Subject: Painter girl automaton for our shop

Hello,

We run a small museum of mechanical music. For the shop we want a clockwork musical automaton: a girl in old-fashioned dress painting at an easel, wound with a key. We expect to sell 60 a year to collectors. They are not toys.

While the tune plays (please make it "Au clair de la lune"), she should turn her head, move both arms and dab her brush on the canvas, without paint. One winding must last at least 3 minutes. The owner must be able to stop her at any moment and start her again later. No batteries and no mains.

She has to fit our glass cases, 220 by 220 mm and 400 mm high inside, key included. Staff lift her down one-handed, so please stay under 1 kg. The rooms are heated but dusty.

The brush will weigh up to 1 g. Costume drags on moving limbs: allow 5 N mm at each shoulder and 2 N mm at the neck. Visitors will push an arm or the head, say with 5 N at the hand. Nothing may bend, and she must carry on afterwards. People also keep turning the key when she is fully wound; allow 0.6 N m. If the brush stops meeting the canvas, we want to correct that without undressing her.

A clock and doll workshop will make her, with one person assembling. They have no moulds or press tools and won't pay for any. Each one should cost us no more than €900 to make. Face, hands and trimmings must look right beside the antique dolls in our cases.

Kind regards,
The shop manager

# The design

**What she has to do**

The hard cases are a limb pushed by a visitor, a key turned past full, and the last minute of a winding, when the spring is weakest. The costume asks 5 N mm at each shoulder and 2 at the neck.

**1. One motor in the base**

A motor in the torso would keep the linkage short. But its plates are about 100 × 43 mm and stand 54 apart. Even on end they would fill a torso under 70 wide and 44 deep, with no room for music or shoulder bearings. So the figure stands on a box of 145 × 180 × 52 mm, with a clear room of 133 × 168 × 44 for the works.

A second spring for the music would need a second winding, and tune and gestures would drift apart. One barrel therefore drives both: its 72 teeth turn an 18-tooth camshaft pinion and a 36-tooth gear on the music cylinder. One tune lasts exactly two painting cycles.

**2. A spring for three minutes**

The mainspring is a bought strip, 12 × 0.3 × 1250 mm. Edge-on it covers 375 mm², half of the 754 mm² between an 8 mm core and a 32 mm bore, which leaves it the most turns. With 15 % lost between coils, the barrel should give 260 N mm when wound and 140 five turns later. Figure and comb should take 80 at most, which leaves 60 for the governor at the end.

Five barrel turns are 20 cycles. At 10 s each when fresh, that is 200 s, and later cycles are slower.

**3. Pace, and stopping her**

An air vane holds the pace. Steps of 4, 6, 5 and 14 make 1680 to 1. The wheel drives the worm, so the thread must be steep. A single start on the same 3 mm pitch diameter has a lead angle of 9.6° and locks at a friction of tan 9.6° × cos 20° = 0.16, which dry brass on steel exceeds. Three starts at 30° lock only at 0.54, before pivot friction.

Stopping the barrel would mean holding 260 N mm. At the worm it is 260/1680 = 0.15 N mm, or 600/1680 = 0.36 with the key forced past full, so a 1.2 mm wire slid 7 mm into the vane's path is enough to hold her. The vane's blow on it, at 42 turns a second, is still to be tested.

**4. Rods through the legs**

Three cams on one shaft time the gestures. Each presses a lever through a 7 mm roller, and the lever pulls down a 1.6 mm steel rod that rises through a hollow leg. Cords would be easier to route, but they creep, and 0.09 mm at the rod is already 1.4 mm at the brush. Under 7.7 N a 228 mm rod stretches 7.7 × 228 / (2.0 × 206,000) = 0.004 mm.

The legs are 8 mm aluminium tubes with 0.5 mm walls. They carry a beech hip block and, on it, a brass channel with all the shoulder and neck bearings.

**5. Limbs that give way**

With a rigid linkage, 5 N at the wrist, 63 mm from the shoulder axis, is 315 N mm. On the 7.75 mm lever inside that makes 41 N, and 76 N in the rod. The crank between them, a brass arm of 2 × 2.5 mm, would see 41 × 19 / 2.08 = 375 MPa at its root and bend.

So springs do the holding. Each limb is sprung against its rod, and each rod against its cam. Pushed one way, the limb leaves its rod; pushed the other way, the rod leaves its cam. Then the limb meets a stop on the channel, or the brush meets the canvas.

**6. The brush arm**

A level shoulder axis would have to lift the arm: about 10 g at 50 mm is 5 N mm, and a 1 g brush centred at 80 mm adds 0.8. That doubles the load. An upright axis carries the weight on a thrust washer, and the arm swings 52° to the canvas.

- A torsion spring of 0.5 mm wire takes the brush in. It gives 4.8 N mm per radian, so 13.4 N mm at rest and 9.0 on the canvas. The touch is at most 9/95 = 0.1 N, however far the cam lets the arm go.
- The rod's spring brings it back. With the crank's near edge 6.75 mm from the axis, it gives at least 6.5 N × 12/22.5 × 6.75 = 23 N mm, against 13.4 at most from the torsion spring.

The left arm lifts 10° and the head turns 15° each way. The neck's rod spring relaxes while the brush arm's is compressed, which evens the load on the camshaft.

**7. Setting the brush from below**

Each rod ends in a sleeve nut under its lever. Saddles in the nut click at every quarter turn of the 0.35 mm pitch. A screwdriver reaches it once the bottom cover is off, so she stays dressed.

**8. Easel and costume**

Straight across the front, the easel would hide her. Turned 42° on the front corner, it shows the canvas and leaves the arm room to swing. Each sleeve is fast only at armhole and wrist and hangs loose between, so the cloth is not pulled tight as the arm moves.

**9. Making 60 without moulds**

Moulds for the torso at, say, €3,000 would add €50 to each of the first 60.

- *Laser-cut brass sheet, then bent:* motor plates, shoulder channel. Bearing holes are made after bending, so bends do not shift them. The two plates serve as the bearings.
- *Turned, with teeth hobbed:* barrel, wheels and pinions. The two fast arbors and their pinions are identical.
- *Printed:* nylon torso halves with 1.2 mm walls, which keep the top light, and resin boots.
- *Sawn or laser-cut wood:* box, easel.
- *Cloth shaped over blocks:* bodice, skirt, bonnet.
- *Bought:* 18-note movement with a longer cylinder shaft, mainspring, bisque head and hands, glass eyes, wig, lace, braid, screws.

There are no cables or hoses.

**10. Assembly and service**

1. Glue the box, cover it with velvet and nut the legs into the deck.
2. Build the governor aside and pin it to the left plate. Stand levers, arbors, barrel and pillars on it and close with the right plate. The pivots differ in length, so one person can enter them one at a time.
3. Add ratchet, click, stop rod and music; screw the motor under the deck; fit key and knob.
4. Push the rods up, lower the hip block over them, and add springs and pins.
5. Build the shoulder channel aside, screw it on and run the bare mechanism.
6. Close the torso, dress her, add hands, head and bonnet.
7. Dowel the easel down, set the rod nuts, add the braid and close the bottom.

For oil and brush setting, remove four screws and the cover. The motor's own screws lie under the skirt, so taking the motor out means undressing her. I accept that for a rare repair.

**11. Check against the brief**

- Case 220 × 220 × 400: met, about 182 × 185 × 350 over key, skirt and braid.
- Under 1 kg: the budget is 680 g and my estimate 765 g; to be weighed.
- 3 minutes: 200 s or more on paper; to be tested.
- Head, arms and dabs: met, with one cam for each limb and three lifts of the brush a cycle.
- The tune: met by the cylinder's pinning. The order names the tune, since a stock movement could play any.
- Stop and restart: the wire at the vane can hold her anywhere; the vane's blow on it, and restarting late in the run at a cam's peak load, are to be tested.
- No batteries or mains: met.
- 5 N mm at the brush arm, 1 g brush included: about 8 should remain each way after friction; to be tested.
- 5 N mm at the left arm and 2 at the neck: estimates are 7 and 3; to be tested in costume.
- 5 N push: missed while she stands loose on her shelf; the mechanism is to be tested. The limbs yield along their own motion, but only up to their stops. With the brush already on the canvas, a push that way puts 315/95 = 3.3 N on its tip, and pushes across an axis are not sprung. With a limb at its stop, 0.765 × 9.81 × 72.5 / 227 = 2.4 N sideways at a hand 227 mm up tips her, if she does not slide first, and she could fall on someone. The box needs a holder fixed to the shelf that one hand can open, and the model has none. Two things have to be worked out: how it may be fixed to the shelf, which the museum must say, and a catch that is strong enough. With 5 N sideways at the top of the bonnet, 349 mm up, her weight leaves it 5 × 349 − 0.765 × 9.81 × 72.5 = 1,200 N mm to hold. It adds to the cost, and she must not be released until it is made and tested.
- 0.6 N m at the key: 224 MPa shear in the arbor's M3 core (16 × 600 / (π × 2.39³)), in 42CrMo4; clamping adds to it, so to be tested.
- Brush reset while dressed: met, in steps of 1.4 mm, no finer.
- Dust: bottom cover and costume only, without seals, and the cover has seven open sound holes; to be tested.
- Heated rooms: not shown. How far dry air moves the wooden box and easel, and so the canvas from the brush, has to be tried.
- No moulds or press tools: met.
- Looks beside antique dolls: served by bought bisque, glass, mohair and lace; to be judged in the case.
- €900: not costed; parts, hours and the shelf holder must be priced before release. Served by the bought movement, head and hands, the printed torso and the repeated parts.

Weak spots still open: nothing ends the run at five turns, so she slows from 10 to about 16 s a cycle by then, and further until she stalls. The museum must say how slow the tune may get; a stopwork that ends the run sooner is not in the model. The tempo also sways as the cams load the spring. The movement's bedplate must be checked against the supplier's drawing before decks are drilled.

design.py (build123d, millimetres) builds the pieces and their assembly, and ends with product, the parts list, where each made piece names the folder of its shop programs. Its other words: bodies: what moves as one, the first standing still; joins: how the copies of a body hold; joints: a tree, each at 0 in the pose drawn; holds_by: the pair that keeps a setting, or hand, or load; flexible: thin and springy; stops: copies that meet at the end of a range; couples: gears, screws, belts and cables; followers: pushed along until they touch; plucks: bent aside at the tip; springs: their two ends; order: each copy with the way it comes from, and how far; show: about six seconds of the product at work; teeth: the notes of a comb; along: threaded on before the wire is fixed; slings: cloth or cord fast to two bodies; bends: pressed aside as the other moves; yearly: how many are made in a year; spec: the ratings, loads, sizes and flows of such a product; lead: screwed in along its way; drives: what moves each axis; tools: tool points with their payload. Part 1 of 5:

FILE: design.py
"""Clockwork musical automaton: a girl painting at an easel.

A going barrel in the box drives a music cylinder and a camshaft, whose pace an air vane holds. Three cams pull
three rods that rise through the legs: one swings the brush to the canvas and dabs, one lifts the left arm, one turns the head.
Springs hold each limb to its rod and each rod to its cam, so a limb that is pushed either way gives, and comes back.
The doll faces -y; left and right are her own.
"""
import functools
import math
from bisect import bisect

from build123d import *


def sin(angle):
    return math.sin(math.radians(angle))


def cos(angle):
    return math.cos(math.radians(angle))


def tan(angle):
    return math.tan(math.radians(angle))


def polar(radius, angle, centre=(0, 0)):
    return centre[0] + radius * cos(angle), centre[1] + radius * sin(angle)


def solve(rising, low, high):
    """Where a function passes through zero between two values."""
    for _ in range(30):
        low, high = ((low + high) / 2, high) if rising((low + high) / 2) < 0 else (low, (low + high) / 2)
    return low


# ---- Box
BASE_W, BASE_L, BASE_H = 145, 180, 52
VELVET, WALL_T, DECK_T, COVER_T = 1, 5, 4, 2
BOX_W, BOX_L = BASE_W - 2 * VELVET, BASE_L - 2 * VELVET
ROOM_W, ROOM_L = BOX_W - 2 * WALL_T, BOX_L - 2 * WALL_T
DECK_TOP = BASE_H - VELVET
DECK_UNDER = DECK_TOP - DECK_T
WALL_H = DECK_UNDER - VELVET
FINGER, TENON, TENON_PITCH, GLUE_PLAY = 16, 24, 70, 0.1  # corner fingers, and the walls' tenons in the deck
BLOCK, BLOCK_H, BLOCK_PILOT, BLOCK_PILOT_DEPTH = 16, 20, 1.6, 16  # corner blocks that take the cover's screws
BLOCK_SPOTS = [(sx * (ROOM_W - BLOCK) / 2, sy * (ROOM_L - BLOCK) / 2) for sx in (-1, 1) for sy in (-1, 1)]
COVER_PLAY, COVER_HOLE, COVER_SINK = 0.3, 2.7, 5.2
SOUND_HOLE, SOUND_CIRCLE, SOUND_COUNT, SOUND_Y = 5, 11, 6, -52  # rosette in the cover
VELVET_R, VELVET_FLAP, VELVET_RELIEF, VELVET_SEAM = 1, 6, 6.5, 0.4  # the wall velvet turns under the walls and meets at the back
BRAID_T, BRAID_TOP, BRAID_DEPTH = 1, 52, 16
PICOT_D, PICOT_PITCH, RIB_PITCH, RIB_H, YARN, YARN_PITCH = 3.8, 4.4, 2.8, 0.15, 1.3, 1.7
WARP_ROWS, WARP_D, WARP_PITCH = 5, 1.2, 2.5  # threads that float along the band, from tassel to tassel
TASSEL_PITCH, TASSEL_SHIFT, TASSEL_W, TASSEL_DROP, TASSEL_LOOPS, FRINGE_DROP = 41, 2, 16, 15, 3, 4

# ---- Easel: its own x runs along the front feet, its y toward the doll
EASEL_AT, EASEL_TURN = (24.5, -42), 42
EASEL_H, EASEL_SPAN, EASEL_LEAN = 200, 107, 7
EASEL_LEG_W, EASEL_LEG_D = 6, 8
STRUT_W, STRUT_D, STRUT_FOOT = 5, 7, 58  # the rear leg, and how far back it stands
WEDGE_TOP, WEDGE_LOW = 3, 24  # the wedge glued into the crotch, measured down from the top
LEDGE_L, LEDGE_H, LEDGE_TOP, SLAT_T = 94, 6.5, 110, 3
RETAINER_L, RETAINER_H, RETAINER_TOP = 42, 5, 173
CANVAS_W, CANVAS_H, CANVAS_BOW_R, CANVAS_CARD, CANVAS_CLOTH = 90, 64, 100, 1, 0.5
DOWEL_D, DOWEL_L, DOWEL_IN, DOWEL_OUT = 2, 10, 5, 0.6  # foot dowels: depth in the leg, offset from its middle
HEAD_DOWEL_IN = 4  # a fourth dowel joins the rear leg to the wedge
EASEL_SPLAY = math.degrees(math.atan2((EASEL_SPAN - EASEL_LEG_W) / 2, EASEL_H))
EASEL_FEET = [(-EASEL_SPAN / 2 + DOWEL_OUT, 0), (EASEL_SPAN / 2 - DOWEL_OUT, 0), (0, -STRUT_FOOT + DOWEL_OUT)]

# ---- Figure: x and y count from the neck axis, z from the table
DOLL_Y, SHOULDER_Z, NECK_Z = 20, 268, 284
HEAD_TURN = 15
RIGHT_SWING, LEFT_SWING = 52, 10  # the right arm swings in about an upright axis, the left one lifts
BRUSH_TOUCH = 52.1  # here the tuft lies on the canvas
CLOTH, PILE = 0.5, 1  # cotton and velvet
ARMHOLE_X = {-1: 31, 1: 32}  # where the sleeves are sewn in
ARMHOLE_Z, ARMHOLE_ROW, ARMHOLE_SLANT = 267, 1.55, 0.85  # the middle of an armhole, the sleeve's row there, and how much sooner its top starts
# A sleeve is fast only at its armhole and, by glue, to the wad at the wrist. Between them it hangs loose round the padding
PADDING_D, PADDING_ABOVE, WAD_ROWS, WAD_SOCKET = 6, 12, (7.8, 8.4), 7.4  # the padding starts so far above the elbow; the wad lies between two rows, round the hand's wrist
SEAM_Y = 1  # side seam of the bodice and joint of the torso halves
# z, half width, front, back, fullness
BODICE = [(176, 29.5, -18, 23, 2.4), (184, 29.5, -18.5, 23, 2.4), (193, 30, -20, 23, 2.4), (202, 29.5, -20.5, 23, 2.4), (212, 29.5, -20, 23, 2.4),
          (224, 28, -18.5, 22.5, 2.4), (238, 28.5, -18.5, 22.5, 2.4), (250, 30.5, -19, 22.5, 2.4), (260, 33, -18.5, 22, 2.4), (268, 34, -17.5, 21, 2.4),
          (275, 33.5, -16.5, 19, 2.4), (280, 30.5, -15, 17, 2.3), (283.5, 25.5, -13.5, 14.5, 2.2), (285, 18, -12.7, 13, 2.1), (286.5, 13, -12.3, 12.3, 2), (288, 12.3, -12.3, 12.3, 2), (289.5, 12.3, -12.3, 12.3, 2)]
# Folds stand off the torso: angle from the front, z, their spreads, height, slant. One runs up from her right armpit, one round her left flank,
# three are puckers over the waist seam, and the last is the collar's lap
BODICE_FOLDS = [(-62, 264.5, 5, 3.6, 1.2, 2.2), (40, 214, 14, 3, 0.8, 0), (-3, 190.5, 5, 3, 0.6, 0), (17, 190.5, 5, 3, 0.8, 0), (38, 190.5, 5, 3, 0.9, 0), (-50, 289.5, 12, 1.5, 1.2, 0)]
# Sleeves: centre, radius, and the heading and dip of each section
RIGHT_SLEEVE = [(-21, 0, 279, 5, -85, 48), (-28, 0, 272, 7.5, -80, 50), (-35, -1, 264, 8.3, -70, 52), (-42.5, -5, 256, 8.7, -52, 50), (-46, -12, 246, 9.4, -34, 44),
                (-51, -22, 238, 10.6, -25, 30), (-56, -33, 233.5, 10.6, -22, 18), (-60, -43, 229, 10, -16, 10), (-63, -49, 227, 8, -7, 3), (-65, -52, 227, 6.2, 0, 0)]
LEFT_SLEEVE = [(21, 0, 278, 5, 85, 50), (28, 0, 272, 7.5, 85, 52), (35, 0, 263, 8.6, 85, 56), (41, 0, 252, 10.6, 80, 60), (46, -1, 241, 11.8, 68, 54),
               (53, -4, 231, 11.8, 54, 36), (61, -10, 225, 11.4, 42, 14), (68, -17, 224, 10.3, 26, 5), (72, -22, 223, 8, 10, 2), (74, -25, 222, 6.2, 0, 0)]
SLEEVE_RINGS, SLEEVE_POINTS = 110, 36
# Wrinkles: row, spread, height, slant, and the angle round the sleeve (90 on top) at which they stand, with its spread
SLEEVE_WRINKLES = {-1: [(1.85, 0.2, -2.6, 0, 30, 28), (2.25, 0.22, 1, 0, 30, 40), (2.8, 0.3, 0.8, 0, 120, 50), (4.2, 0.9, -1.2, 0, 130, 50), (4.35, 0.2, 1, 0.1, -30, 80), (5.35, 0.25, 1, 0.2, 0, 80), (6.8, 0.7, -1, 0, 150, 50)],
                   1: [(1.9, 0.25, -1, 0, 170, 40), (2.5, 0.3, 1.2, 0, 130, 55), (3.05, 0.25, -1.2, -0.2, 165, 35), (3.8, 0.4, 1, -0.6, 125, 40), (4.3, 0.2, 1, -0.3, 175, 40),
                       (4.9, 0.22, -1.6, -0.25, 140, 45), (5.7, 0.22, -2.2, 0, 110, 80)]}
# Tucks run right round a sleeve, and hold its spare length, of which 4 or more are left at the end of a stroke: row, spread, depth, slant
SLEEVE_TUCKS = {-1: [(4.85, 0.17, 3.8, 0.05), (5.85, 0.18, 3.4, 0.35), (6.5, 0.17, 3.4, 0.2), (7.15, 0.18, 2.6, -0.05)], 1: [(6.6, 0.2, 4, 0)]}
# The back of each sleeve is cut long, and lies in folds that open as the arm moves
SLEEVE_FOLDS = {-1: (4, 0.7, 1.8, 215, 75), 1: (3, 0.7, 1.3, -25, 65)}  # count, rows to a fold, half depth, angle round the sleeve, spread
CUFF_R, CUFF_L, CUFF_GATHERS = 9.5, 2, 7
# Hands: the wrist, and the heading, dip and roll there
RIGHT_HAND, LEFT_HAND = ((-64.5, -52, 227.5), -24, 22, -18), ((73, -25, 222), 38, 8, -75)
PALM = [(-5, 3.3, 3.5), (-1, 3.3, 3.5), (2, 3, 3.6), (5, 2.8, 4.6), (8, 2.4, 5.3), (10.5, 1.7, 5.4)]  # along the hand, half thickness, half width
FINGER_R, FINGERS = 1.15, [(3.6, 9), (1.2, 10), (-1.2, 9.5), (-3.6, 7.5)]  # place across the hand, length
FINGER_CURL = 80
THUMB = [(0.3, 0.8, 3, 1.6), (2.6, 3.2, 5, 1.6), (4.4, 4.2, 8, 1.4), (5, 4.3, 10.5, 1.25)]
BRUSH_D, BRUSH_L, BRUSH_TUFT = 2.2, 30, 6
BRUSH_BUTT, BRUSH_AIM = (1.6, 5.6, 3), (0.04, -0.06, 1)  # in the hand

# Skirt: plans at the hem and at the knee, in the same order from her left side round the back
HEM_Z, WAIST_Z, BAND_TOP = 63, 184.5, [85, 82, 82, 82, 82, 82, 83, 88, 93, 93, 91, 85, 87, 88, 87, 87]
HEM_PLAN = [(78, -3), (73, 17), (60, 42), (37, 60), (0, 66), (-36, 60), (-62, 42), (-80, 18), (-92, 0), (-88, -11), (-74, -17), (-46, -27), (-14, -28), (16, -21), (45, -13), (68, -11)]
KNEE_PLAN = [(58, 2), (56, 18), (46, 36), (27, 48), (0, 52), (-27, 49), (-47, 35), (-59, 15), (-63, 2), (-59, -7), (-50, -14), (-34, -20), (-12, -22), (12, -20), (34, -15), (52, -8)]
SKIRT_FOLDS, SKIRT_FOLD_DEPTH = 13, 2.8
PETTICOAT = [(70, 46, -12, 42, 2.1), (100, 44, -12, 39, 2.1), (130, 40, -12, 35, 2.2), (160, 31.5, -15, 26, 2.3), BODICE[0]]
FLOUNCE_APEX, FLOUNCE_TOP, FLOUNCE_PANELS, FLOUNCE_GATHERS, FLOUNCE_GATHER = (9, -5, 237), 180, 48, 12, 4.2
FLOUNCE_PUFF, FLOUNCE_HEADING_APEX = [2.5, 2.5, 2.5, 6.5, 9, 5, 2, 2], 201  # how far its gathered heading stands out, evenly round from her left by the back
FLOUNCE_HEM = [130, 134, 142, 146, 148, 145, 135, 128, 132]  # hem heights, evenly round from her left by the back
LACE_T, EDGING_W, EDGING_PITCH, TUFT_W = 0.4, 5.5, 5.4, 5
YOKE = [(0, 274), (35, 275), (58, 276), (78, 280), (90, 282), (102, 280), (125, 275), (180, 273)]  # angle from the front, z
# Neck scarf: angle from the front, radius, z, half thickness, half height
SCARF = [(8, 19, 286, 1.6, 1.6), (28, 19, 287.5, 2.8, 2.8), (60, 19, 290, 3.6, 4.6), (90, 19.5, 290.5, 3.8, 5), (135, 18.5, 289.5, 3.4, 4.5), (180, 18, 289, 3.2, 4.5),
         (225, 19.5, 289.5, 3.6, 4.5), (270, 21.5, 290.5, 4.2, 5.2), (300, 22, 288.6, 4.2, 4.4), (325, 20.5, 285.6, 3, 3.2), (350, 19, 285, 2.4, 2.4), (364, 19.3, 286, 1.4, 1.4)]
KNOT_AT, KNOT = (2, -20.5, 286.5), (4.6, 3.4, 3.8)
TAIL_W, TAIL_END = 18, 242

# Head: z above the neck's cut, half width, front, back, fullness
SKULL = [(0, 9.5, -9.5, 9.5, 2), (5, 9.5, -9.6, 9.5, 2), (6.3, 9.7, -11, 9.6, 2), (7.2, 10, -15.3, 9.8, 1.8), (8.5, 11, -17.3, 10.2, 1.9), (11, 13.2, -18.4, 11.3, 2), (14, 15.1, -19, 13.2, 2.15),
         (18, 16.5, -19.2, 15.8, 2.3), (23, 17.2, -19, 18, 2.3), (28, 17.6, -19.2, 19.5, 2.3), (33, 17.7, -19.3, 20, 2.3), (38, 17, -18.2, 19.4, 2.2), (42, 15.3, -16, 17.6, 2.1),
         (44, 14, -14.5, 16.2, 2), (47, 11.8, -12.3, 13.8, 2)]
CROWN_Z, HEAD_WALL, CAP_T = 44, 1.8, 3  # the crown is open under the wig
# Features in relief: x, z, their spreads, height
FEATURES = {"bridge": (0, 23, 1.9, 4.2, 1.2), "nose": (0, 18.6, 2, 1.9, 2.7), "wing": (2.3, 17.7, 1.3, 1.25, 0.95), "upper lip": (1.1, 14.7, 1.7, 1.1, 0.45),
            "mouth": (0, 13.6, 3.4, 0.75, -0.45), "lower lip": (0, 12.3, 2.3, 1.2, 0.65), "dimple": (4, 13.9, 1.2, 1.2, -0.4), "chin": (0, 9, 3.4, 1.8, 0.9),
            "cheek": (9, 17, 4.5, 4, 1.1), "eye hollow": (6, 25, 3.8, 2.8, -0.9), "brow": (7, 29.5, 5, 1.4, 0.4)}
EYE_X, EYE_Y, EYE_Z, EYE_D, EYE_W, EYE_H = 6.8, -13.4, 24.7, 9, 7.2, 5.2
HAIRLINE = [35, 33.5, 27, 15, 14, 14, 14, 14, 16, 23, 30, 34]  # every 30 degrees from the brow round her left
HAIR_T, HAIR_STRANDS, HAIR_SWEEP, HAIR_RIDGE = 5, 32, 45, 0.25
HAIR_DOME = [(1, 0.96), (4, 0.84), (7, 0.64), (9, 0.42), (10, 0.16)]  # height over the crown cap, share of its size
LOCK = [(19.5, 6, 30, 1.2), (20.5, 6, 24, 3.2), (23, 7, 17, 4.6), (26.5, 8, 11, 4.4), (27.5, 8, 6.5, 3.2)]  # the lock that hangs on her left
# Bonnet: radii every 30 degrees from her left over the top, about a centre above the neck's cut
BONNET_CENTRE, BONNET_HEM, BONNET_FRONT, BONNET_BACK = 34, 12.5, -19, 27
BONNET_BRIM = [27, 23.5, 22.5, 23.5, 26, 26.5, 26, 26.5, 38, 40, 46, 36]
BONNET_CROWN = [30, 29.5, 33, 31, 30.5, 30, 28.5, 30, 41, 42, 47, 38]

# ---- Fits
ON_FLOOR = (Align.CENTER, Align.CENTER, Align.MIN)
RUN, PRESS, LID_PRESS, LOOSE, END_PLAY = 0.05, 0.02, 0.08, 0.1, 0.15  # arbors and pins that are pressed are ground, and their holes reamed
EDGE, LEAD_IN, FLAT_DEPTH = 0.2, 0.3, 0.4  # on shoulders; on ends and mouths; under a set screw, whose point sits in a flat just as long as it is wide
TAP_PAST = 1.2  # how far a set screw's hole goes past the axis of a narrow bore
WASHER_T, RATCHET_NUT_T, HEAD_NUT_T, M2_NUT_T = 0.5, 2.4, 2, 1.6
MUSIC_HOLE = 3.2  # wide, so that the music movement can follow its pilot in the right plate
M2_CLEAR, M25_CLEAR, DOWEL_HOLE, VELVET_SCREW_HOLE, VELVET_EYELET_HOLE = 2.2, 2.7, 2.05, 8, 8

# ---- Spring motor: arbors lie along x, and their places are (y, z)
# The mainspring holds 305 N mm fully wound and loses 28 a turn. Less 15 % between its coils, the barrel gives 260, and 140 five turns later.
# Figure and comb take 58 on average and 80 at most, and the vane the rest: a cycle lasts 10 s at first and 16 s at the last.
# Pivots, worm, rollers and studs get clock oil, and the mainspring grease.
MODULE, PRESSURE_ANGLE, BACKLASH, SHIFT = 0.5, 20, 0.05, 0.3
BARREL_TEETH, CAM_PINION_TEETH, MUSIC_TEETH, CAM_WHEEL_TEETH, SECOND_TEETH, PINION_TEETH, WORM_WHEEL_TEETH = 72, 18, 36, 72, 60, 12, 42
WORM_STARTS, LEAD_ANGLE, WORKING_TURNS = 3, 30, 5
WHEEL_T, PINION_T, WHEEL_HUB_D, WHEEL_HUB_L, CROSSINGS = 2, 3, 5.5, 7, 5
WORM_D = WORM_STARTS * MODULE / sin(LEAD_ANGLE)
WORM_LEAD = WORM_STARTS * math.pi * MODULE / cos(LEAD_ANGLE)
WORM_WHEEL_D = WORM_WHEEL_TEETH * MODULE / cos(LEAD_ANGLE)
CAM_WAY, SECOND_WAY, THIRD_WAY, MUSIC_WAY = 180, 161, 210, 22  # each from the arbor that drives it
BARREL_AT = (38.5, 24)
CAM_AT = polar(MODULE * (BARREL_TEETH + CAM_PINION_TEETH) / 2, CAM_WAY, BARREL_AT)
SECOND_AT = polar(MODULE * (CAM_WHEEL_TEETH + PINION_TEETH) / 2, SECOND_WAY, CAM_AT)
THIRD_AT = polar(MODULE * (SECOND_TEETH + PINION_TEETH) / 2, THIRD_WAY, SECOND_AT)
MUSIC_AT = polar(MODULE * (BARREL_TEETH + MUSIC_TEETH) / 2 + RUN, MUSIC_WAY, BARREL_AT)
LEVER_AT, PILLAR_SPOTS = (-6, 12), [(58, 8.5), (-27.5, 7.5), (53.5, 42.5)]

LEFT_PLATE_X, RIGHT_PLATE_X = -24.5, 29.5  # inner faces
PLATE_T, RIGHT_PLATE_T = 1.2, 2  # the right plate is tapped for the click and the wire springs
SPAN, LEFT_OUTER_X, OUTER_X = RIGHT_PLATE_X - LEFT_PLATE_X, LEFT_PLATE_X - PLATE_T, RIGHT_PLATE_X + RIGHT_PLATE_T
PLATE_LOW, PLATE_TOP, PLATE_CORNER = 4, 46, 2
PLATE_HEEL = [(-32, PLATE_LOW), (62, PLATE_LOW), (62, 13), (57.5, 18)]
LEFT_PLATE = [*PLATE_HEEL, (57.5, PLATE_TOP), (-3, PLATE_TOP), (-13, 34), (-37, 34), (-37, 15)]
RIGHT_PLATE = [*PLATE_HEEL, (57.5, 26), (68, 30), (68, 38), (57.5, PLATE_TOP), (-23.5, PLATE_TOP), (-23.5, 19), (-32, 11)]
WINDOWS = [(5.5, 16.5, 14, 18), (-16, 12.5, 12, 10), (48.5, 25, 11, 25)]  # y, z, width, height
LEFT_WINDOWS = [*WINDOWS, (27.5, 23.5, 15, 32), (8.5, 34.5, 17, 12), (-26, 24.5, 6, 12), (-11.5, 25.5, 9, 10)]
RIGHT_WINDOWS = [*WINDOWS, (14.5, 33.5, 21, 10), (-13.5, 31, 13, 12), (21.5, 14, 12, 13), (37, 34.5, 6, 9), (37.5, 12.5, 5, 10)]
MUSIC_SLOT = 4  # pilots the cylinder's shaft; it lies square to the line of centres, so the mesh stays while the bedplate finds the deck
TAB_YS, TAB_W, TAB_L, TAB_HOLE, TAB_RELIEF, CLINCH_HOLE = (15, 43), 10, 12.5, 7.5, 2, 4.2  # tabs that hang the plates from the deck
MOTOR_NUTS = [(face - TAB_HOLE, y, DECK_UNDER - thickness) for face, thickness in ((LEFT_PLATE_X, PLATE_T), (OUTER_X, RIGHT_PLATE_T)) for y in TAB_YS]
MOTOR_SCREWS = [at[:2] for at in MOTOR_NUTS]
HEXAGON, PILLAR_SPIGOT, PILLAR_SPIGOT_L, PILLAR_TAP = 5, 3, 1, 6  # the pillars are of hexagon bar

ARBOR_D, PIVOT_D, SEAT_D, SHORT_SEAT, LONG_SEAT = 3, 2, 2.5, 3.5, 8
PIVOT_L, MIDDLE_PIVOT_L, LONG_PIVOT_L = 2, 2.8, 3.6  # the right plate takes them one after the other
ARBOR_L, ARBOR_X = SPAN - 2 * END_PLAY, LEFT_PLATE_X + END_PLAY  # between the shoulders, and the left one

BARREL_BORE, BARREL_WALL, BARREL_ROOM, BARREL_FLOOR, BARREL_BOSS, LID_FLANGE, LID_WEB = 32, 1, 12.4, 1.2, 0.8, 0.8, 0.8
BARREL_L = BARREL_ROOM + 2 * BARREL_FLOOR
BARREL_X = RIGHT_PLATE_X - END_PLAY - BARREL_BOSS - BARREL_L  # its open end
MAINSPRING_W, MAINSPRING_T, MAINSPRING_COILS, SLIT_W, SLIT_DEPTH = 12, 0.3, 20, 1, 1.3
LID_DISH = (4, 14.5)  # inner and outer radius
BARREL_SLIT, HOOK_LIP = (3, 11), 3  # the narrowed outer end passes this slit and is folded back outside the wall
SLIT_SHIFT = SLIT_W / 2 - MAINSPRING_T - 0.02  # each hook of the spring lies against one side of its slit
JOURNAL_D, JOURNAL_L, CORE_D, WINDING_PIVOT_D, SQUARE, KEY_THREAD, KEY_THREAD_L = 5, 3, 8, 3, 3.5, 3, 8.5
CORE_X, CORE_L = BARREL_X + BARREL_FLOOR + 0.1, BARREL_ROOM - 0.2
RATCHET_X, RATCHET_T, RATCHET_L, RATCHET_HUB = OUTER_X + 0.1, 1.5, 4, 7
RATCHET_TEETH, RATCHET_R, RATCHET_ROOT_R, RATCHET_FILLET = 15, 7, 5.2, 0.55
CLICK_AT, CLICK_BOSS, CLICK_BACK = (31.5, 13), 3, (-4, 7)  # its pivot, and the heel on which its spring lies
PIN_D, POST_D = 3, 6  # journals of the levers, cranks and click, which run in holes LOOSE larger
SPRING_WIRE, SPRING_EYE_R, SPRING_TAIL, SPRING_HOOK, SPRING_PRESS, SPRING_REACH = 0.6, 1.4, 23, 5, 0.2, 20  # the wire springs of click and stop rod
KEY_X, KEY_STEM_D, KEY_END, KEY_TAP = RATCHET_X + RATCHET_L + WASHER_T + RATCHET_NUT_T, 5, 81, 7
KEY_BOW_W, KEY_WING_R, KEY_EYE, KEY_BOW_T, KEY_SLOT = 26, 6, 4, 1.5, 4
WALL_HOLE, EYELET_FLANGE, EYELET_FLANGE_T = 7, 10, 1

# The worm stands on its point, and the wheel presses it down there. The governor's heights count from that point.
WORM_X, WORM_Y, WORM_Z = ARBOR_X + LONG_SEAT - WHEEL_T / 2, THIRD_AT[0] - (WORM_WHEEL_D + WORM_D) / 2, 11
WORM_FOOT_D, WORM_FOOT_L, WORM_PIVOT, WORM_THREAD, WORM_L = 1, 3, 1.5, (7, 17.3), 28.5
BRACKET_D, BRACKET_W, BRACKET_H, BRACKET_BACK, BRACKET_GAP = 11.5, 7, 23, 4, (2.5, 19)
STEADY_D, STEADY_L, STEADY_ZS, BRACKET_SCREW_Z = 1.5, 4, (8, 17), 12.5  # two steady pins and a screw hold it to the left plate
STEADY_SLOT_L, STEADY_SLOT_W = 2.2, STEADY_D + RUN  # the lower pin sets the mesh; the upper one lies in a slot along their line, and only keeps the worm upright
STEADY_HOLE_AT, STEADY_SLOT_AT = ((WORM_Y, WORM_Z + z) for z in STEADY_ZS)
WORM_BUSH_D, WORM_BUSH_FLANGE, WORM_BUSH_FLANGE_T, WORM_BUSH_LAND, WORM_BUSH_RELIEF, WORM_SHAKE = 4.2, 5.5, 0.6, 2, 2.2, 0.2
END_PLATE_T, END_PLATE_W, END_SCREW, END_SCREW_TAP = 0.5, 4, 5, 4.2
VANE_T, VANE_R, VANE_H, VANE_NOTCH = 1, 20, 9, 4.5
VANE_HUB_D, VANE_HUB_L, VANE_SOCKET, VANE_SLIT = 5, 10, 4.5, 5
# The stop rod passes beside the worm's axis: its end only turns a blade on, and the next blade meets its springy side
STOP_D, STOP_ASIDE, STOP_CLEAR, STOP_TRAVEL, STOP_CRANK_X = 1.2, 13, 17, 7, 45
STOP_AT, KNOB_AT = (WORM_Y + STOP_ASIDE, 40.5), (WORM_Y + STOP_ASIDE, 15)  # the rod is cranked down to pass under the braid
KNOB_D, KNOB_L, KNOB_STEM_D, KNOB_SOCKET, KNOB_SCREW = 8, 4, 5, 6, 4.5
KNOB_X = ROOM_W / 2 - 2 - KNOB_SCREW  # the stem's inner end; the head of its screw stops on the wall
KNOB_STEM_L = BASE_W / 2 + EYELET_FLANGE_T + STOP_TRAVEL - KNOB_X
# The wire springs: eye, and the way of the tail. One hangs in front of the click, and one lies on the stop rod
SPRING_ASIDE = SPRING_EYE_R + SPRING_PRESS - SPRING_WIRE / 2
WIRE_SPRINGS = [((CLICK_AT[0] + CLICK_BACK[0] + SPRING_ASIDE, CLICK_AT[1] + CLICK_BACK[1] + SPRING_REACH), -90), ((STOP_AT[0] + SPRING_REACH, STOP_AT[1] + STOP_D / 2 - SPRING_ASIDE), 180)]
# Its load seats each spring with the tail against the screw, and the hook against the outer wall of its hole, so that no play takes from its preload
SPRING_SCREW_D, SPRING_HOOK_HOLE, SPRING_HOOK_WAY = 2, 1.3, 135  # the hole takes the hook's bend; its centre lies this way from the hook, counted from the tail's way
SPRING_SCREWS = [polar(SPRING_EYE_R - (SPRING_WIRE + SPRING_SCREW_D) / 2, way - 90, at) for at, way in WIRE_SPRINGS]

# ---- Music movement of 18 notes, bought without spring and governor; x counts from its bedplate, y and z from its cylinder
MUSIC_X, BED_W, BED_T, BED_FRONT, BED_BACK, LUG_T = 35.5, 29, 3, -36, 10, 3
BED_TOP = DECK_UNDER - MUSIC_AT[1]
BED_HOLES = [(2.7, -32), (26.3, -32), (14.5, 7)]
MUSIC_SCREWS = [(MUSIC_X + x, MUSIC_AT[0] + y) for x, y in BED_HOLES]
CYLINDER_D, MUSIC_PIN_D, MUSIC_PIN_L, MUSIC_GEAR_X = 13, 0.4, 0.6, BARREL_X + BARREL_L  # the gear's outer face
PLUCK = 0.06  # how far a pin reaches past the tips: it lifts a tooth 0.9, and has left it in 9 degrees
TOOTH_PITCH, TOOTH_W, TOOTH_T, COMB_T, COMB_HEEL, COMB_X = 1, 0.6, 0.3, 1.2, -34, 6
NOTES_HZ = [round(440 * 2 ** (step / 12)) for step in (10, 12, 14, 15, 17, 19, 20, 22, 24, 24, 26, 27, 27, 27, 29, 29, 29, 31)]  # C major, from G5 to E7; a note that is repeated has several teeth
# Au clair de la lune, as beat and tooth
MELODY = [(0, 11), (1, 12), (2, 13), (3, 14), (4, 17), (6, 15), (8, 11), (9, 17), (10, 16), (11, 14), (12, 12),
          (16, 14), (17, 15), (18, 16), (19, 14), (20, 8), (22, 9), (24, 15), (25, 13), (26, 10), (27, 8), (28, 7)]
BASS = [(0, 3), (2, 5), (4, 3), (6, 2), (8, 3), (10, 0), (12, 3), (14, 5), (16, 4), (18, 6), (20, 4), (22, 6), (24, 1), (26, 4), (28, 0), (30, 2)]
BEATS = 32

# ---- Cams, levers and rods
CRANK, CRANK_REST, LEG_X, ROD_D, ROD_OFFSET, ROD_THREAD_L = 12, 10, 12, 1.6, 2.3, 12
LEG_Y = DOLL_Y + CRANK
LEG_SPOTS = [(-LEG_X, LEG_Y), (LEG_X, LEG_Y)]
ROD_X = {"right": -LEG_X - ROD_OFFSET, "neck": -LEG_X + ROD_OFFSET, "left": LEG_X - ROD_OFFSET}
LEVER_SIDE, CRANK_SIDE = {"right": -1, "neck": 1, "left": -1}, {"right": -1, "neck": 1, "left": 1}  # on which side of its rod each lies
LINK_T, LINK_BOSS, LINK_W, LINK_FINGER = 2, 3.5, 5, 2.5  # levers, crank and bell cranks
CRANK_PAST = 3  # how far a finger passes its pin
ROD_PIN_D, ROD_PIN_HALF, ROD_PIN_L, ROD_PIN_SCREW, ROD_PIN_MOUTH = 5.5, 1.9, 2.5, 5, 2.3  # the screw sits in a flat of the rod, and its head stays 1 clear of the pin
# A rod passes freely through the trunnion of its lever, and its spring draws the nut below against that. Two crossed saddles in the nut
# click on the trunnion at each quarter turn, which is 0.09 of rod and 1.4 at the brush. A screwdriver sets it from under the base, 1.4 each way.
TRUNNION_D, TRUNNION_SHANK, TRUNNION_HOLE, TRUNNION_RISE = 5, 2.5, 2.3, 2
ROD_PITCH, ROD_NUT_D, ROD_NUT_L, ROD_NUT_SLOT, ROD_IN_NUT, SADDLE_R, SADDLE_DEPTH = 0.35, 3.5, 5.5, (1, 0.8), 3, 3, 0.3
ROD_ABOVE, ROD_BELOW = ROD_PIN_D / 2, TRUNNION_D / 2 + ROD_IN_NUT  # a rod ends flush with the top of its pin
LEVER_L, LEVER_STUD = LEG_Y - LEVER_AT[0], CAM_AT[0] - LEVER_AT[0]
STUD_D, STUD_SHANK, STUD_HEAD, STUD_HEAD_T, ROLLER_D, ROLLER_T, ROLLER_HUB_L = 2.5, 2, 3.5, 0.5, 7, 2.4, 0.7  # each lever bears on its cam with a roller
LEVER_X, CRANK_X = ({name: x + sides[name] * (ROD_PIN_HALF + RUN + LINK_T / 2) for name, x in ROD_X.items()} for sides in (LEVER_SIDE, CRANK_SIDE))  # middle planes
CAM_T, CAM_HUB_D, CAM_HUB_L, CAM_GAP = 2, 8, 4, 1
CAM_SIDE = {name: -side for name, side in LEVER_SIDE.items()}  # cam and rod lie on the same side of their lever, so that it isn't wrung
CAM_X = {name: x + CAM_SIDE[name] * (LINK_T / 2 + CAM_GAP) for name, x in LEVER_X.items()}  # where hub and disc meet
STROKE_END = {"right": 120, "neck": 120, "left": 180}  # degrees of the camshaft for a stroke, and as many to come back
DABS, DAB = 3, {"right": 0.12, "neck": 0.15}  # how often the brush lifts off the canvas in between, and by what share of its stroke; the head goes with it
SPACER_D, SPACER_BORE = 4, 3.2
SPACER_ENDS = [LEFT_PLATE_X, *(x + side * LINK_T / 2 for x in LEVER_X.values() for side in (-1, 1)), RIGHT_PLATE_X]
SPACER_LS = [round(b - a - LOOSE, 2) for a, b in zip(SPACER_ENDS[::2], SPACER_ENDS[1::2])]
CLIP_GROOVE, CLIP_GROOVE_W, CLIP_LAND = 2.3, 0.65, 1.2  # DIN 6799
CLIP_SPAN = OUTER_X - LEFT_OUTER_X + 2 * END_PLAY
LEVER_SHAFT_L = CLIP_SPAN + 2 * (CLIP_GROOVE_W + CLIP_LAND)
# The brush arm's torsion spring gives 13.4 N mm at rest and 9 on the canvas. Its rod's spring gives 6.5 to 7.7 N, which is twice that torque or more.
# After friction, 8 N mm or more are left each way for a load of 5. The neck's rod spring lets go as the brush arm's is pressed, which keeps the tempo even.
ROD_COILS = {"right": (0.4, 40, 49), "neck": (0.4, 40, 44), "left": (0.3, 44, 82)}  # wire, active coils, free length
ROD_COIL_D, COIL_D, COIL_WIRE, HOOK_HOLE = 3.2, 2.6, 0.25, 1
NECK_SPRING_L, LONG_HOOK, LIFT_SPRING_L = 14, 2, 21  # the neck spring's hook on the screw is so much longer, to clear head and nut
TWIST_WIRE, TWIST_R, TWIST_PITCH, TWIST_TURNS, TWIST_LEG, TWIST_HOOK, TWIST_BEND_R, TWIST_HOLE = 0.5, 2.8, 0.55, 7.5, 8, 2.5, 0.9, 0.6  # the torsion spring of the brush arm
TWIST_WOUND = 160  # degrees by which it is wound up at rest

# ---- Skeleton of the figure
LEG_D, LEG_WALL, LEG_HOLE, FERRULE_FLOOR, ROD_GUIDE, WOOD_GUIDE, GUIDE_MOUTH = 8, 0.5, 10.1, 1.5, 1.75, 1.9, 3
FERRULE_D, FERRULE_PITCH, FERRULE_FLANGE, FERRULE_FLANGE_T, FERRULE_SOCKET, LAMP_NUT_T, LAMP_NUT_AF = 10, 1, 14, 1.5, 6, 3, 14  # lamp thread M10 x 1
FERRULE_FLAT = 4.3  # from its axis; it keys in the deck, which sets the rod guides along x
BOOT = [(0, 7.3, -27, 8.3), (2.5, 7.6, -28, 8.6), (5, 7.4, -26.5, 8.4), (8, 7, -20.5, 8), (12, 6.5, -12, 7.3), (17, 6, -7, 6.6), (23, 6, -6.3, 6.6), (28, 6.4, -6.4, 7)]  # z, half width, toe, heel
HIP_Z, HIP_H, HIP_SOCKET, HIP_W, HIP_FRONT, HIP_BACK, HIP_CORNER = 193, 14, 10, 40, -16, 19, 8
HIP_SCREW_Z, LEG_L = HIP_Z + HIP_H / 2, HIP_Z + HIP_SOCKET - DECK_TOP
TORSO_WALL, TORSO_GAP, PAD_W, PAD_H, TACK_PILOT, TACK_DEPTH = 1.2, 0.1, 17, 8, 1.4, 9.5
TORSO_ARMHOLES = {-1: (265, 12.5, 15.5), 1: (267.5, 10.5, 12)}  # z, half width and half height of an oval on the seam
TACK_XS, TACK_YS = (-5, 5), (-19.2, 22)  # the heads of the four screws that hold the torso to the hip block
CHEST_Z, CHEST_BOSS, CHEST_BOSS_Y, CHEST_SEAT_Y, CHEST_BORE = 266, 7.5, -16.5, -13.5, 4.6  # a fifth screw holds its chest to the shoulder frame
PEGS, PEG_D, PEG_L, PEG_PLAY, PEG_BOSS, PEG_BOSS_L = [(25.5, 215), (18, 281.3)], 2, 3, 0.8, 5, 4  # x and z; on both sides, they pin the halves together, and epoxy fills their play
FRAME_T, FRAME_R, FRAME_Y, FRAME_Z = 1, 1, -10, HIP_Z + HIP_H  # sheet, inner bend radius, rear face of the web, and its lower edge on the hip block
CHEEK_X, CHEEK_END, CHEEK_LOW, CHEEK_TOP, CHEEK_SCREWS = HIP_W / 2, 8, 196, {-1: 265, 1: 273}, (-4.5, 4.5)  # the cheeks straddle the hip block
TAPPING_HOLE, TAPPING_PILOT, TAPPING_DEPTH = 2.4, 1.7, 9.5
NECK_TAB_W, NECK_TAB_END, NECK_TOP_Z, NECK_LOW_Z, LANCE = 8, 4, 280, 240.5, 1.2  # the two neck bearings, by their upper faces, and the cut round the lower
PIVOT_AT, PIVOT_TAB_W, PIVOT_TOP_Z, PIVOT_LOW_Z, PIVOT_BEND_Z = (-25, -3), 6, 267, 252.5, 271  # the brush arm's axis, its two bearings, and where its wire turns out
WEB_WINDOWS = [(0, 222.5, 27, 22), (-12, 252, 7, 28), (12, 253.5, 7, 12)]  # x, z, width, height
CHEEK_WINDOWS = {-1: [(-0.5, 218, 10, 21)], 1: [(-0.5, 223, 10, 31), (-0.5, 255, 10, 14)]}  # y, z, width, height
WIRE_D, WIRE_BEND_R, WIRE_IN_HAND, SHOULDER_BEND_X, ELBOW_ROW = 2.5, 3.8, 8, 36, 5
UPPER_ARM = [(-32, 2, PIVOT_BEND_Z), (-45, -6, 253)]  # corners of the right wire, which keep it off the chest as it swings
GRUB_D, GRUB_L = 2.5, 3  # the set screws on the arm wires
HUB_D, HUB_L, HUB_SPIGOT, HUB_FLAT, CRANK_BOSS = 7, 4.5, 5, 2, 4  # the left arm's crank is keyed on the flat of its hub
HORN_L, HORN_W, HORN_SLOT_W, OVERTRAVEL = 12.5, 3, 3, 6  # its horn swings in a slot of the web, whose ends stop the arm
LUG_AT, LUG_W, LIFT_ANCHOR_Z = (5.5, -5), 3.5, 243.5  # its spring runs from this lug to the web
BUSH_X, BUSH_D, BUSH_L, BUSH_FLANGE = CRANK_X["left"] + LINK_T / 2 + HUB_L + LOOSE, 4.5, 7, 6.5
PIVOT_HUB_D, PIVOT_HUB_L, PIVOT_NECK_D, PIVOT_NECK_L, PIVOT_HUB_Z = 7.5, 6, 4.5, 6.4, PIVOT_LOW_Z + WASHER_T  # the hub rests on its washer, 0.6 under the upper bearing
PIVOT_WIRE_PAST = 1.2  # how far the wire stands out under the lower bearing, so that it stays in when the arm is lifted
HUB_PIN_D, PIVOT_PIN_H, PIVOT_PIN_FROM, PIVOT_PIN_L = 2, 3.5, 1.6, 10  # the pin swings in the slot of the cheek, whose ends stop the arm
SPINDLE_D, SPINDLE_THREAD_L, SPINDLE_GROOVE, SPINDLE_GROOVE_W = 2.5, 11.5, 1.9, 0.55
NECK_SHAKE = 0.35  # the clip's groove lies so far under the lower bearing, so that clip and hub never pinch it
SPINDLE_Z, SPINDLE_TOP = NECK_LOW_Z - FRAME_T - NECK_SHAKE - SPINDLE_GROOVE_W - CLIP_LAND, NECK_Z + 8.5
NECK_HUB_D, NECK_HUB_L, NECK_HUB_Z, NECK_PIN_FROM, NECK_PIN_L, NECK_HOOK_R = 9, 10, NECK_LOW_Z + WASHER_T, 2.6, 8, 6.5
NECK_ARM_H, NECK_STOP_H, NECK_STOP_L = 3, 7.5, 10  # the stop pin swings in the slot of the web, which lets the head turn 20 degrees each way
NECK_ARM_Z, NECK_ANCHOR_Y = NECK_HUB_Z + NECK_ARM_H, 5.5
BELL_Z, BELL_ARM, BELL_W, POST_SPIGOT_L, POST_TAP = 234, 25, 2.5, 0.8, 5  # both bell cranks turn on one post
PLUG_D, PLUG_H, CROWN_OPENING = 14, 6, (9.5, 10.5)
HEAD_ROOM = [(7, 1.2), (10, 1.4), (13, 0.4), (17, 0), (22, 0), (27, 0), (32, 0), (36, 0), (39, 0.2), (42, 0.5)]  # z, and the wall's extra thickness there


# ---- Curves and skins
def row_at(rows, place):
    """The row at a fractional index, on curves that pass through the rows and never overshoot them."""
    k = min(max(int(place), 0), len(rows) - 2)
    t, out = place - k, []
    for column in zip(*rows):
        steps = [column[j + 1] - column[j] for j in (max(k - 1, 0), k, min(k + 1, len(rows) - 2))]
        p, q = (2 * a * b / (a + b) if a * b > 0 else 0 for a, b in zip(steps, steps[1:]))
        out.append(column[k] + steps[1] * t * t * (3 - 2 * t) + p * t * (1 - t) ** 2 - q * t * t * (1 - t))
    return out


def row_for(rows, value):
    """The row whose first column has this value."""
    low, high = 0, len(rows) - 1
    for _ in range(20):
        low, high = ((low + high) / 2, high) if row_at([r[:1] for r in rows], (low + high) / 2)[0] < value else (low, (low + high) / 2)
    return [value, *row_at(rows, low)[1:]]


def spread(rows, count):
    return [row_at(rows, k * (len(rows) - 1) / (count - 1)) for k in range(count)]


def round_at(values, turn):
    """The value at a fraction of a turn, on a smooth closed curve through evenly spaced values."""
    k, t = divmod(turn % 1 * len(values), 1)
    a, b, c, d = (values[(int(k) + j) % len(values)] for j in (-1, 0, 1, 2))
    return b + t * (c - a + t * (2 * a - 5 * b + 4 * c - d + t * (3 * (b - c) + d - a))) / 2


def oval(row, angle, grow=0):
    """The point of a section (z, half width, front, back, fullness) at an angle from the front toward +x."""
    z, half, front, back, full = row
    depth = -front if cos(angle) > 0 else back
    radius = (abs(sin(angle) / half) ** full + abs(cos(angle) / depth) ** full) ** (-1 / full) + grow
    return Vector(radius * sin(angle), -radius * cos(angle), z)


def bump(distance, width):
    return math.exp(-((distance / width) ** 2))


def lofted(rings):
    """The faces of a smooth loft through rings of points, and its two rims. A narrow flat seam closes it, which keeps it from twisting."""
    curves = []
    for ring in rings:
        way = (ring[1] - ring[-1]) / 2
        curves.append(Edge.make_spline([*ring, ring[0] - way * 0.2], [way, way], parameters=[*range(len(ring)), len(ring) - 0.2], scale=False))
    wall = Shell.make_loft([Wire([curve]) for curve in curves]).face()
    lips = wall.edges().sort_by(lambda edge: (edge @ 0 - edge @ 1).length)[2:]
    lips = [edge if edge.is_forward else edge.reversed() for edge in lips]
    return [wall, Face.make_surface_from_curves(*lips)], [Wire([curve, Edge.make_line(curve @ 1, curve @ 0)]) for curve in (curves[0], curves[-1])]


def skin(rings):
    """A smooth solid through rings of points; the first and last ring are flat."""
    faces, rims = lofted(rings)
    return Solid(Shell([*faces, *(Face(rim) for rim in rims)]))


def inset(rings, depth):
    """The rings moved inward along the skin's normals; the end rings stay in their planes."""
    out, last, count = [], len(rings) - 1, len(rings[0])
    for j, ring in enumerate(rings):
        centre = sum(ring, Vector()) / count
        axis = (ring[0] - centre).cross(ring[count // 4] - centre).normalized()
        if j == 0:
            way = math.copysign(1, axis.dot(sum(rings[1], Vector()) / count - centre))
        moved = []
        for k, point in enumerate(ring):
            normal = (ring[(k + 1) % count] - ring[k - 1]).cross(rings[min(j + 1, last)][k] - rings[max(j - 1, 0)][k]).normalized() * way
            if j in (0, last):
                level = normal - axis * normal.dot(axis)
                normal = level / max(level.length ** 2, 0.4)
            moved.append(point - normal * depth)
        out.append(moved)
    return out


def shell(rings, wall):
    """A wall inside the skin through these rings, open at both ends."""
    (outer, rims), (inner, mouths) = lofted(rings), lofted(inset(rings, wall))
    return Solid(Shell([*outer, *inner, *(Face(rim, [mouth]) for rim, mouth in zip(rims, mouths))]))


def strand(rows, up=(0, 0, 1), count=12, ridges=0):
    """A round-ended strand through rows of x, y, z and radius: a finger, or a lock of hair with ridges."""
    rows = spread(rows, count)
    centres = [Vector(*r[:3]) for r in rows]
    ways = [(centres[min(k + 1, count - 1)] - centres[max(k - 1, 0)]).normalized() for k in range(count)]
    stations = [(c, w, r[3]) for c, w, r in zip(centres, ways, rows)]
    stations += [(centres[-1] + ways[-1] * rows[-1][3] * sin(a), ways[-1], rows[-1][3] * cos(a)) for a in (25, 50, 72)]
    points = 4 * ridges or 8
    rings = []
    for centre, way, radius in stations:
        plane = Plane(centre, x_dir=way.cross(Vector(up)), z_dir=way)
        rings.append([plane.from_local_coords(polar(radius * (1 + 0.04 * sin(360 * ridges * k / points)), 360 * k / points)) for k in range(points)])
    return skin(rings)


def lace(tops, bottoms, patterns):
    """Flat panels of lace between two rows of points. A pattern is an outline and its holes, across and down a panel from 0 to 1."""
    panels = []
    for k, (a, b, c, d) in enumerate(zip(tops, tops[1:], bottoms, bottoms[1:])):
        normal = (b - a).cross(c + d - a - b).normalized()
        thickness = LACE_T * (1, 0.8)[k % 2]
        a, b, c, d = (tuple(p - normal * ((p - a).dot(normal) + thickness / 2)) for p in (a, b, c, d))
        outline, *holes = (Wire.make_polygon([tuple((p + (q - p) * u) * (1 - v) + (r + (s - r) * u) * v for p, q, r, s in zip(a, b, c, d)) for u, v in shape])
                           for shape in patterns[k % len(patterns)])
        panels.append(Solid.extrude(Face(outline, holes), normal * thickness))
    return panels


def spaced(points, pitch):
    """Points at even steps of about this pitch along a line through the given ones."""
    run = [0]
    for a, b in zip(points, points[1:]):
        run.append(run[-1] + (b - a).length)
    count = 2 * round(run[-1] / pitch / 2)
    spots = [(min(bisect(run, s), len(run) - 1) - 1, s) for s in (run[-1] * k / count for k in range(count + 1))]
    return [points[i] + (points[i + 1] - points[i]) * ((s - run[i]) / (run[i + 1] - run[i])) for i, s in spots]


def window(u0, u1, v0, v1):
    return [(u0, v0), (u1, v0), (u1, v1), (u0, v1)]


def diamond(u, v, du, dv):
    return [(u - du, v), (u, v - dv), (u + du, v), (u, v + dv)]


# Lace edging: a heading over a row of points, each with an eyelet
EDGING = [[[(-0.03, top), (1.03, top), (1.03, 0.52 - top), (0.95, 0.54), (0.58, 1), (0.42, 1), (0.05, 0.54), (-0.03, 0.52 - top)], diamond(0.5, 0.5, 0.07, 0.07)] for top in (0, 0.03)]
# Frill: a close heading and a toothed edge
FRILL = [[[(-0.08, top), (1.08, top), (1.08, 0.7 - top), (0.9, 0.75), (0.76, 1), (0.5, 0.76), (0.24, 1), (0.1, 0.75), (-0.08, 0.7 - top)]] for top in (0, 0.04)]

# ---- Box
def wall_sketch(length, fingered):
    """A wall seen from outside, standing on y = 0: tenons on top, and a finger or a notch at each end."""
    with BuildSketch() as outline:
        Rectangle(length, WALL_H, align=(Align.CENTER, Align.MIN))
        with Locations((-TENON_PITCH / 2, WALL_H), (TENON_PITCH / 2, WALL_H)):
            Rectangle(TENON, DECK_T, align=(Align.CENTER, Align.MIN))
        with Locations((-length / 2, WALL_H / 2), (length / 2, WALL_H / 2)):
            if fingered:
                Rectangle(2 * WALL_T, FINGER)
            else:
                Rectangle(2 * WALL_T, FINGER + GLUE_PLAY, mode=Mode.SUBTRACT)
    return outline.sketch


def make_end_wall():
    with BuildPart() as wall:
        extrude(wall_sketch(ROOM_W, True), WALL_T)
    return wall.part


def make_side_wall():
    with BuildPart() as wall:
        extrude(wall_sketch(BOX_L, False), WALL_T)
    return wall.part


def make_key_wall():
    with BuildPart() as wall:
        extrude(wall_sketch(BOX_L, False), WALL_T)
        with Locations(*((y, z - VELVET, WALL_T) for y, z in (BARREL_AT, KNOB_AT))):
            Hole(WALL_HOLE / 2)
    return wall.part


def easel_dowels():
    return [tuple((EASEL * Pos(*foot)).position)[:2] for foot in EASEL_FEET]


def keyed_hole(diameter, flat, way):
    """A round hole with one flat, so far from its centre."""
    with BuildSketch() as hole:
        Circle(diameter / 2)
        with Locations(polar(flat + diameter / 2, way)):
            Rectangle(diameter, diameter, rotation=way, mode=Mode.SUBTRACT)
    return hole.sketch


def make_deck():
    with BuildPart() as deck:
        with BuildSketch():
            Rectangle(BOX_W, BOX_L)
            with GridLocations(TENON_PITCH, BOX_L, 2, 2):
                Rectangle(TENON + GLUE_PLAY, 2 * WALL_T, mode=Mode.SUBTRACT)
            with GridLocations(BOX_W, TENON_PITCH, 2, 2):
                Rectangle(2 * WALL_T, TENON + GLUE_PLAY, mode=Mode.SUBTRACT)
            with Locations(*LEG_SPOTS):
                add(keyed_hole(LEG_HOLE, FERRULE_FLAT + RUN, 90), mode=Mode.SUBTRACT)
        extrude(amount=DECK_T)
        with Locations(*MOTOR_SCREWS):
            Hole(M25_CLEAR / 2)
        with Locations(*MUSIC_SCREWS):
            Hole(MUSIC_HOLE / 2)
        with Locations(*easel_dowels()):
            Hole(DOWEL_HOLE / 2)
    return deck.part


def make_corner_block():
    with BuildPart() as block:
        Box(BLOCK, BLOCK, BLOCK_H, align=ON_FLOOR)
        Cylinder(BLOCK_PILOT / 2, BLOCK_PILOT_DEPTH, align=ON_FLOOR, mode=Mode.SUBTRACT)
    return block.part


def make_bottom_cover():
    """Drawn outer face up."""
    with BuildPart() as cover:
        with BuildSketch():
            Rectangle(ROOM_W - 2 * COVER_PLAY, ROOM_L - 2 * COVER_PLAY)
            with Locations((0, SOUND_Y)):
                Circle(SOUND_HOLE / 2, mode=Mode.SUBTRACT)
                with PolarLocations(SOUND_CIRCLE, SOUND_COUNT):
                    Circle(SOUND_HOLE / 2, mode=Mode.SUBTRACT)
        extrude(amount=COVER_T)
        with Locations(*((x, y, COVER_T) for x, y in BLOCK_SPOTS)):
            CounterSinkHole(COVER_HOLE / 2, COVER_SINK / 2, counter_sink_angle=90)
    return cover.part


def make_deck_velvet():
    with BuildPart() as velvet:
        with BuildSketch():
            RectangleRounded(BASE_W, BASE_L, VELVET_R + VELVET)
            for spots, hole in ((LEG_SPOTS, FERRULE_FLANGE + 0.5), (MOTOR_SCREWS + MUSIC_SCREWS, VELVET_SCREW_HOLE), (easel_dowels(), DOWEL_D + 0.2)):
                with Locations(*spots):
                    Circle(hole / 2, mode=Mode.SUBTRACT)
        extrude(amount=VELVET)
    return velvet.part


def make_wall_velvet():
    """One strip round the four walls, with a flap turned under each."""
    outer_r = VELVET_R + VELVET
    with BuildPart() as velvet:
        with BuildSketch(Plane.XY.offset(outer_r)):
            RectangleRounded(BASE_W, BASE_L, outer_r)
            RectangleRounded(BOX_W, BOX_L, VELVET_R, mode=Mode.SUBTRACT)
        extrude(amount=DECK_TOP - outer_r)
        for turn, out, length in ((0, BASE_W / 2, BASE_L), (90, BASE_L / 2, BASE_W), (180, BASE_W / 2, BASE_L), (270, BASE_L / 2, BASE_W)):
            with BuildSketch(Plane.XZ.rotated((0, 0, turn))):
                with Locations((out - outer_r, outer_r)):
                    Circle(outer_r)
                    Circle(VELVET_R, mode=Mode.SUBTRACT)
                    Rectangle(outer_r, outer_r, align=(Align.MIN, Align.MAX), mode=Mode.INTERSECT)
                with Locations((out - outer_r, 0)):
                    Rectangle(VELVET_FLAP - outer_r, VELVET, align=(Align.MAX, Align.MIN))
            extrude(amount=length / 2 - VELVET_RELIEF, both=True)
        with Locations((0, BASE_L / 2)):
            Box(VELVET_SEAM, 3 * VELVET_FLAP, 3 * BASE_H, mode=Mode.SUBTRACT)
        with BuildSketch(Plane.YZ):
            with Locations(BARREL_AT, KNOB_AT):
                Circle(VELVET_EYELET_HOLE / 2)
        extrude(amount=BASE_W, mode=Mode.SUBTRACT)
    return velvet.part


def braid_side(length):
    """The yarn on one side of the braid, lying on z = 0: picots along the top, a ribbed band with floating threads that runs out in a short fringe, and tassels of loops."""
    low, reach, yarn = BRAID_TOP - BRAID_DEPTH, length / 2 - VELVET_R - VELVET, []
    count = int(2 * reach / PICOT_PITCH)
    for k in range(count + 1):
        yarn.append(Solid.make_cylinder(PICOT_D / 2, 2.2 * BRAID_T, Plane(((k - count / 2) * PICOT_PITCH, BRAID_TOP + 0.2, 0.1))))
    tassels = [TASSEL_SHIFT + (k - 1.5) * TASSEL_PITCH for k in range(4)]
    count = int(2 * reach / RIB_PITCH)
    for k in range(count):
        x = (k + 0.5 - count / 2) * RIB_PITCH
        clear = min(abs(x - t) for t in tassels) - TASSEL_W / 2
        drop = 1 + (FRINGE_DROP + k % 2) * sin(180 * (clear + 2) / (TASSEL_PITCH - TASSEL_W + 4)) if clear > 0.5 else -1.5
        left, right, face = x - RIB_PITCH / 2, x + RIB_PITCH / 2, BRAID_T + 0.1
        crest = Edge.make_three_point_arc((left, 0, face), (x, 0, face + RIB_H), (right, 0, face))
        rib = Face(Wire([crest, *Wire.make_polygon([(right, 0, face), (right, 0, 0.4), (left, 0, 0.4), (left, 0, face)], close=False).edges()]))
        yarn.append(Solid.extrude(rib.moved(Pos(0, low - drop, 0)), (0, BRAID_DEPTH - 2 + drop, 0)))
    for x in tassels[:-1]:
        for row in range(WARP_ROWS):
            start = Plane((x + TASSEL_W * 0.3 + RIB_PITCH * (row % 2), low + 1.5 + row * WARP_PITCH, BRAID_T + 0.05), z_dir=(1, 0, 0), x_dir=(0, 0, -1))
            yarn.append(Solid.make_cylinder(WARP_D / 2, TASSEL_PITCH - TASSEL_W * 0.6 - RIB_PITCH, start))
    tassels = [x for x in tassels if abs(x) + TASSEL_W * 0.4 < reach]
    for x in tassels:
        for layer in range(TASSEL_LOOPS):
            sides = []
            for cut in (layer * YARN_PITCH, layer * YARN_PITCH + YARN):
                half = [(TASSEL_W * 0.36 - cut, 0.8), (TASSEL_W * 0.38 - cut, -3), (TASSEL_W / 2 - cut, 5.5 - TASSEL_DROP), (0.7 * (TASSEL_W / 2 - cut), 1.6 + 0.72 * cut - TASSEL_DROP)]
                points = [*((x - u, low + v, 0.2) for u, v in half), (x, low + cut - TASSEL_DROP, 0.2), *((x + u, low + v, 0.2) for u, v in half[::-1])]
                sides.append(Edge.make_spline(points))
            ends = [Edge.make_line(sides[0] @ t, sides[1] @ t) for t in (0, 1)]
            yarn.append(Solid.extrude(Face(Wire(sides + ends)), (0, 0, 1.3 + 0.2 * layer)))
    return yarn


def make_braid():
    """Cotton gimp with a looped fringe, bought by the metre."""
    with BuildPart() as braid:
        with BuildSketch(Plane.XY.offset(BRAID_TOP)):
            RectangleRounded(BASE_W + 2 * BRAID_T, BASE_L + 2 * BRAID_T, VELVET_R + VELVET + BRAID_T)
            RectangleRounded(BASE_W, BASE_L, VELVET_R + VELVET, mode=Mode.SUBTRACT)
        extrude(amount=-BRAID_DEPTH)
        sides = ((0, BASE_L, BASE_W), (90, BASE_W, BASE_L), (180, BASE_L, BASE_W), (270, BASE_W, BASE_L))
        add([yarn.moved(Rot(Z=turn) * Plane.XZ.offset(out / 2).location) for turn, out, length in sides for yarn in braid_side(length)])
    return braid.part


# ---- Easel
EASEL = Pos(*EASEL_AT, BASE_H) * Rot(Z=EASEL_TURN)
EASEL_FRAME = EASEL * Rot(X=EASEL_LEAN)  # the plane of the two front legs
STRUT_HEAD = (-(EASEL_H - WEDGE_LOW) * sin(EASEL_LEAN), (EASEL_H - WEDGE_LOW) * cos(EASEL_LEAN))
STRUT_LEAN = math.degrees(math.atan2(STRUT_FOOT + STRUT_HEAD[0], STRUT_HEAD[1]))
STRUT_L = math.hypot(STRUT_FOOT + STRUT_HEAD[0], STRUT_HEAD[1])
EASEL_LEG_L = EASEL_H / cos(EASEL_SPLAY)
EASEL_LEG_PLACES = {side: EASEL_FRAME * Pos(side * (EASEL_SPAN / 2 + EASEL_LEG_W / 2 * (1 / cos(EASEL_SPLAY) - 1)), 0, 0) * Rot(Y=-side * EASEL_SPLAY) for side in (-1, 1)}
STRUT_PLACE = EASEL * Pos(0, -STRUT_FOOT, 0) * Rot(X=-STRUT_LEAN)
CANVAS_ANGLE = math.degrees(CANVAS_H / CANVAS_BOW_R)


def seen_from(place, point, way=(0, 0, 1)):
    """A plane of the product, in the coordinates of the piece that stands at this place."""
    return Plane(place.inverse() * Plane(point, z_dir=way).location)


def easel_leg_foot(side):
    return seen_from(EASEL_LEG_PLACES[side], (*easel_dowels()[side > 0], BASE_H))


def easel_leg_top(side):
    return Plane((0, 0, EASEL_LEG_L), z_dir=(side * sin(EASEL_SPLAY), 0, cos(EASEL_SPLAY)))


def easel_leg(side):
    with BuildPart() as leg:
        Box(EASEL_LEG_W, EASEL_LEG_D, 3 * EASEL_LEG_L)
        split(bisect_by=easel_leg_foot(side))
        split(bisect_by=easel_leg_top(side), keep=Keep.BOTTOM)
        with Locations(easel_leg_foot(side)):
            Cylinder(DOWEL_HOLE / 2, 2 * DOWEL_IN + 1, mode=Mode.SUBTRACT)
    return leg.part


def make_near_easel_leg():
    return easel_leg(-1)


def make_far_easel_leg():
    return easel_leg(1)


def strut_foot():
    return seen_from(STRUT_PLACE, (*easel_dowels()[2], BASE_H))


def strut_top():
    return Plane((0, 0, STRUT_L), z_dir=(0, -sin(STRUT_LEAN + EASEL_LEAN), cos(STRUT_LEAN + EASEL_LEAN)))


def make_rear_easel_leg():
    with BuildPart() as leg:
        Box(STRUT_W, STRUT_D, 3 * STRUT_L)
        split(bisect_by=strut_foot())
        split(bisect_by=strut_top(), keep=Keep.BOTTOM)
        for end, depth in ((strut_foot(), DOWEL_IN), (strut_top(), HEAD_DOWEL_IN)):
            with Locations(end):
                Cylinder(DOWEL_HOLE / 2, 2 * depth + 1, mode=Mode.SUBTRACT)
    return leg.part
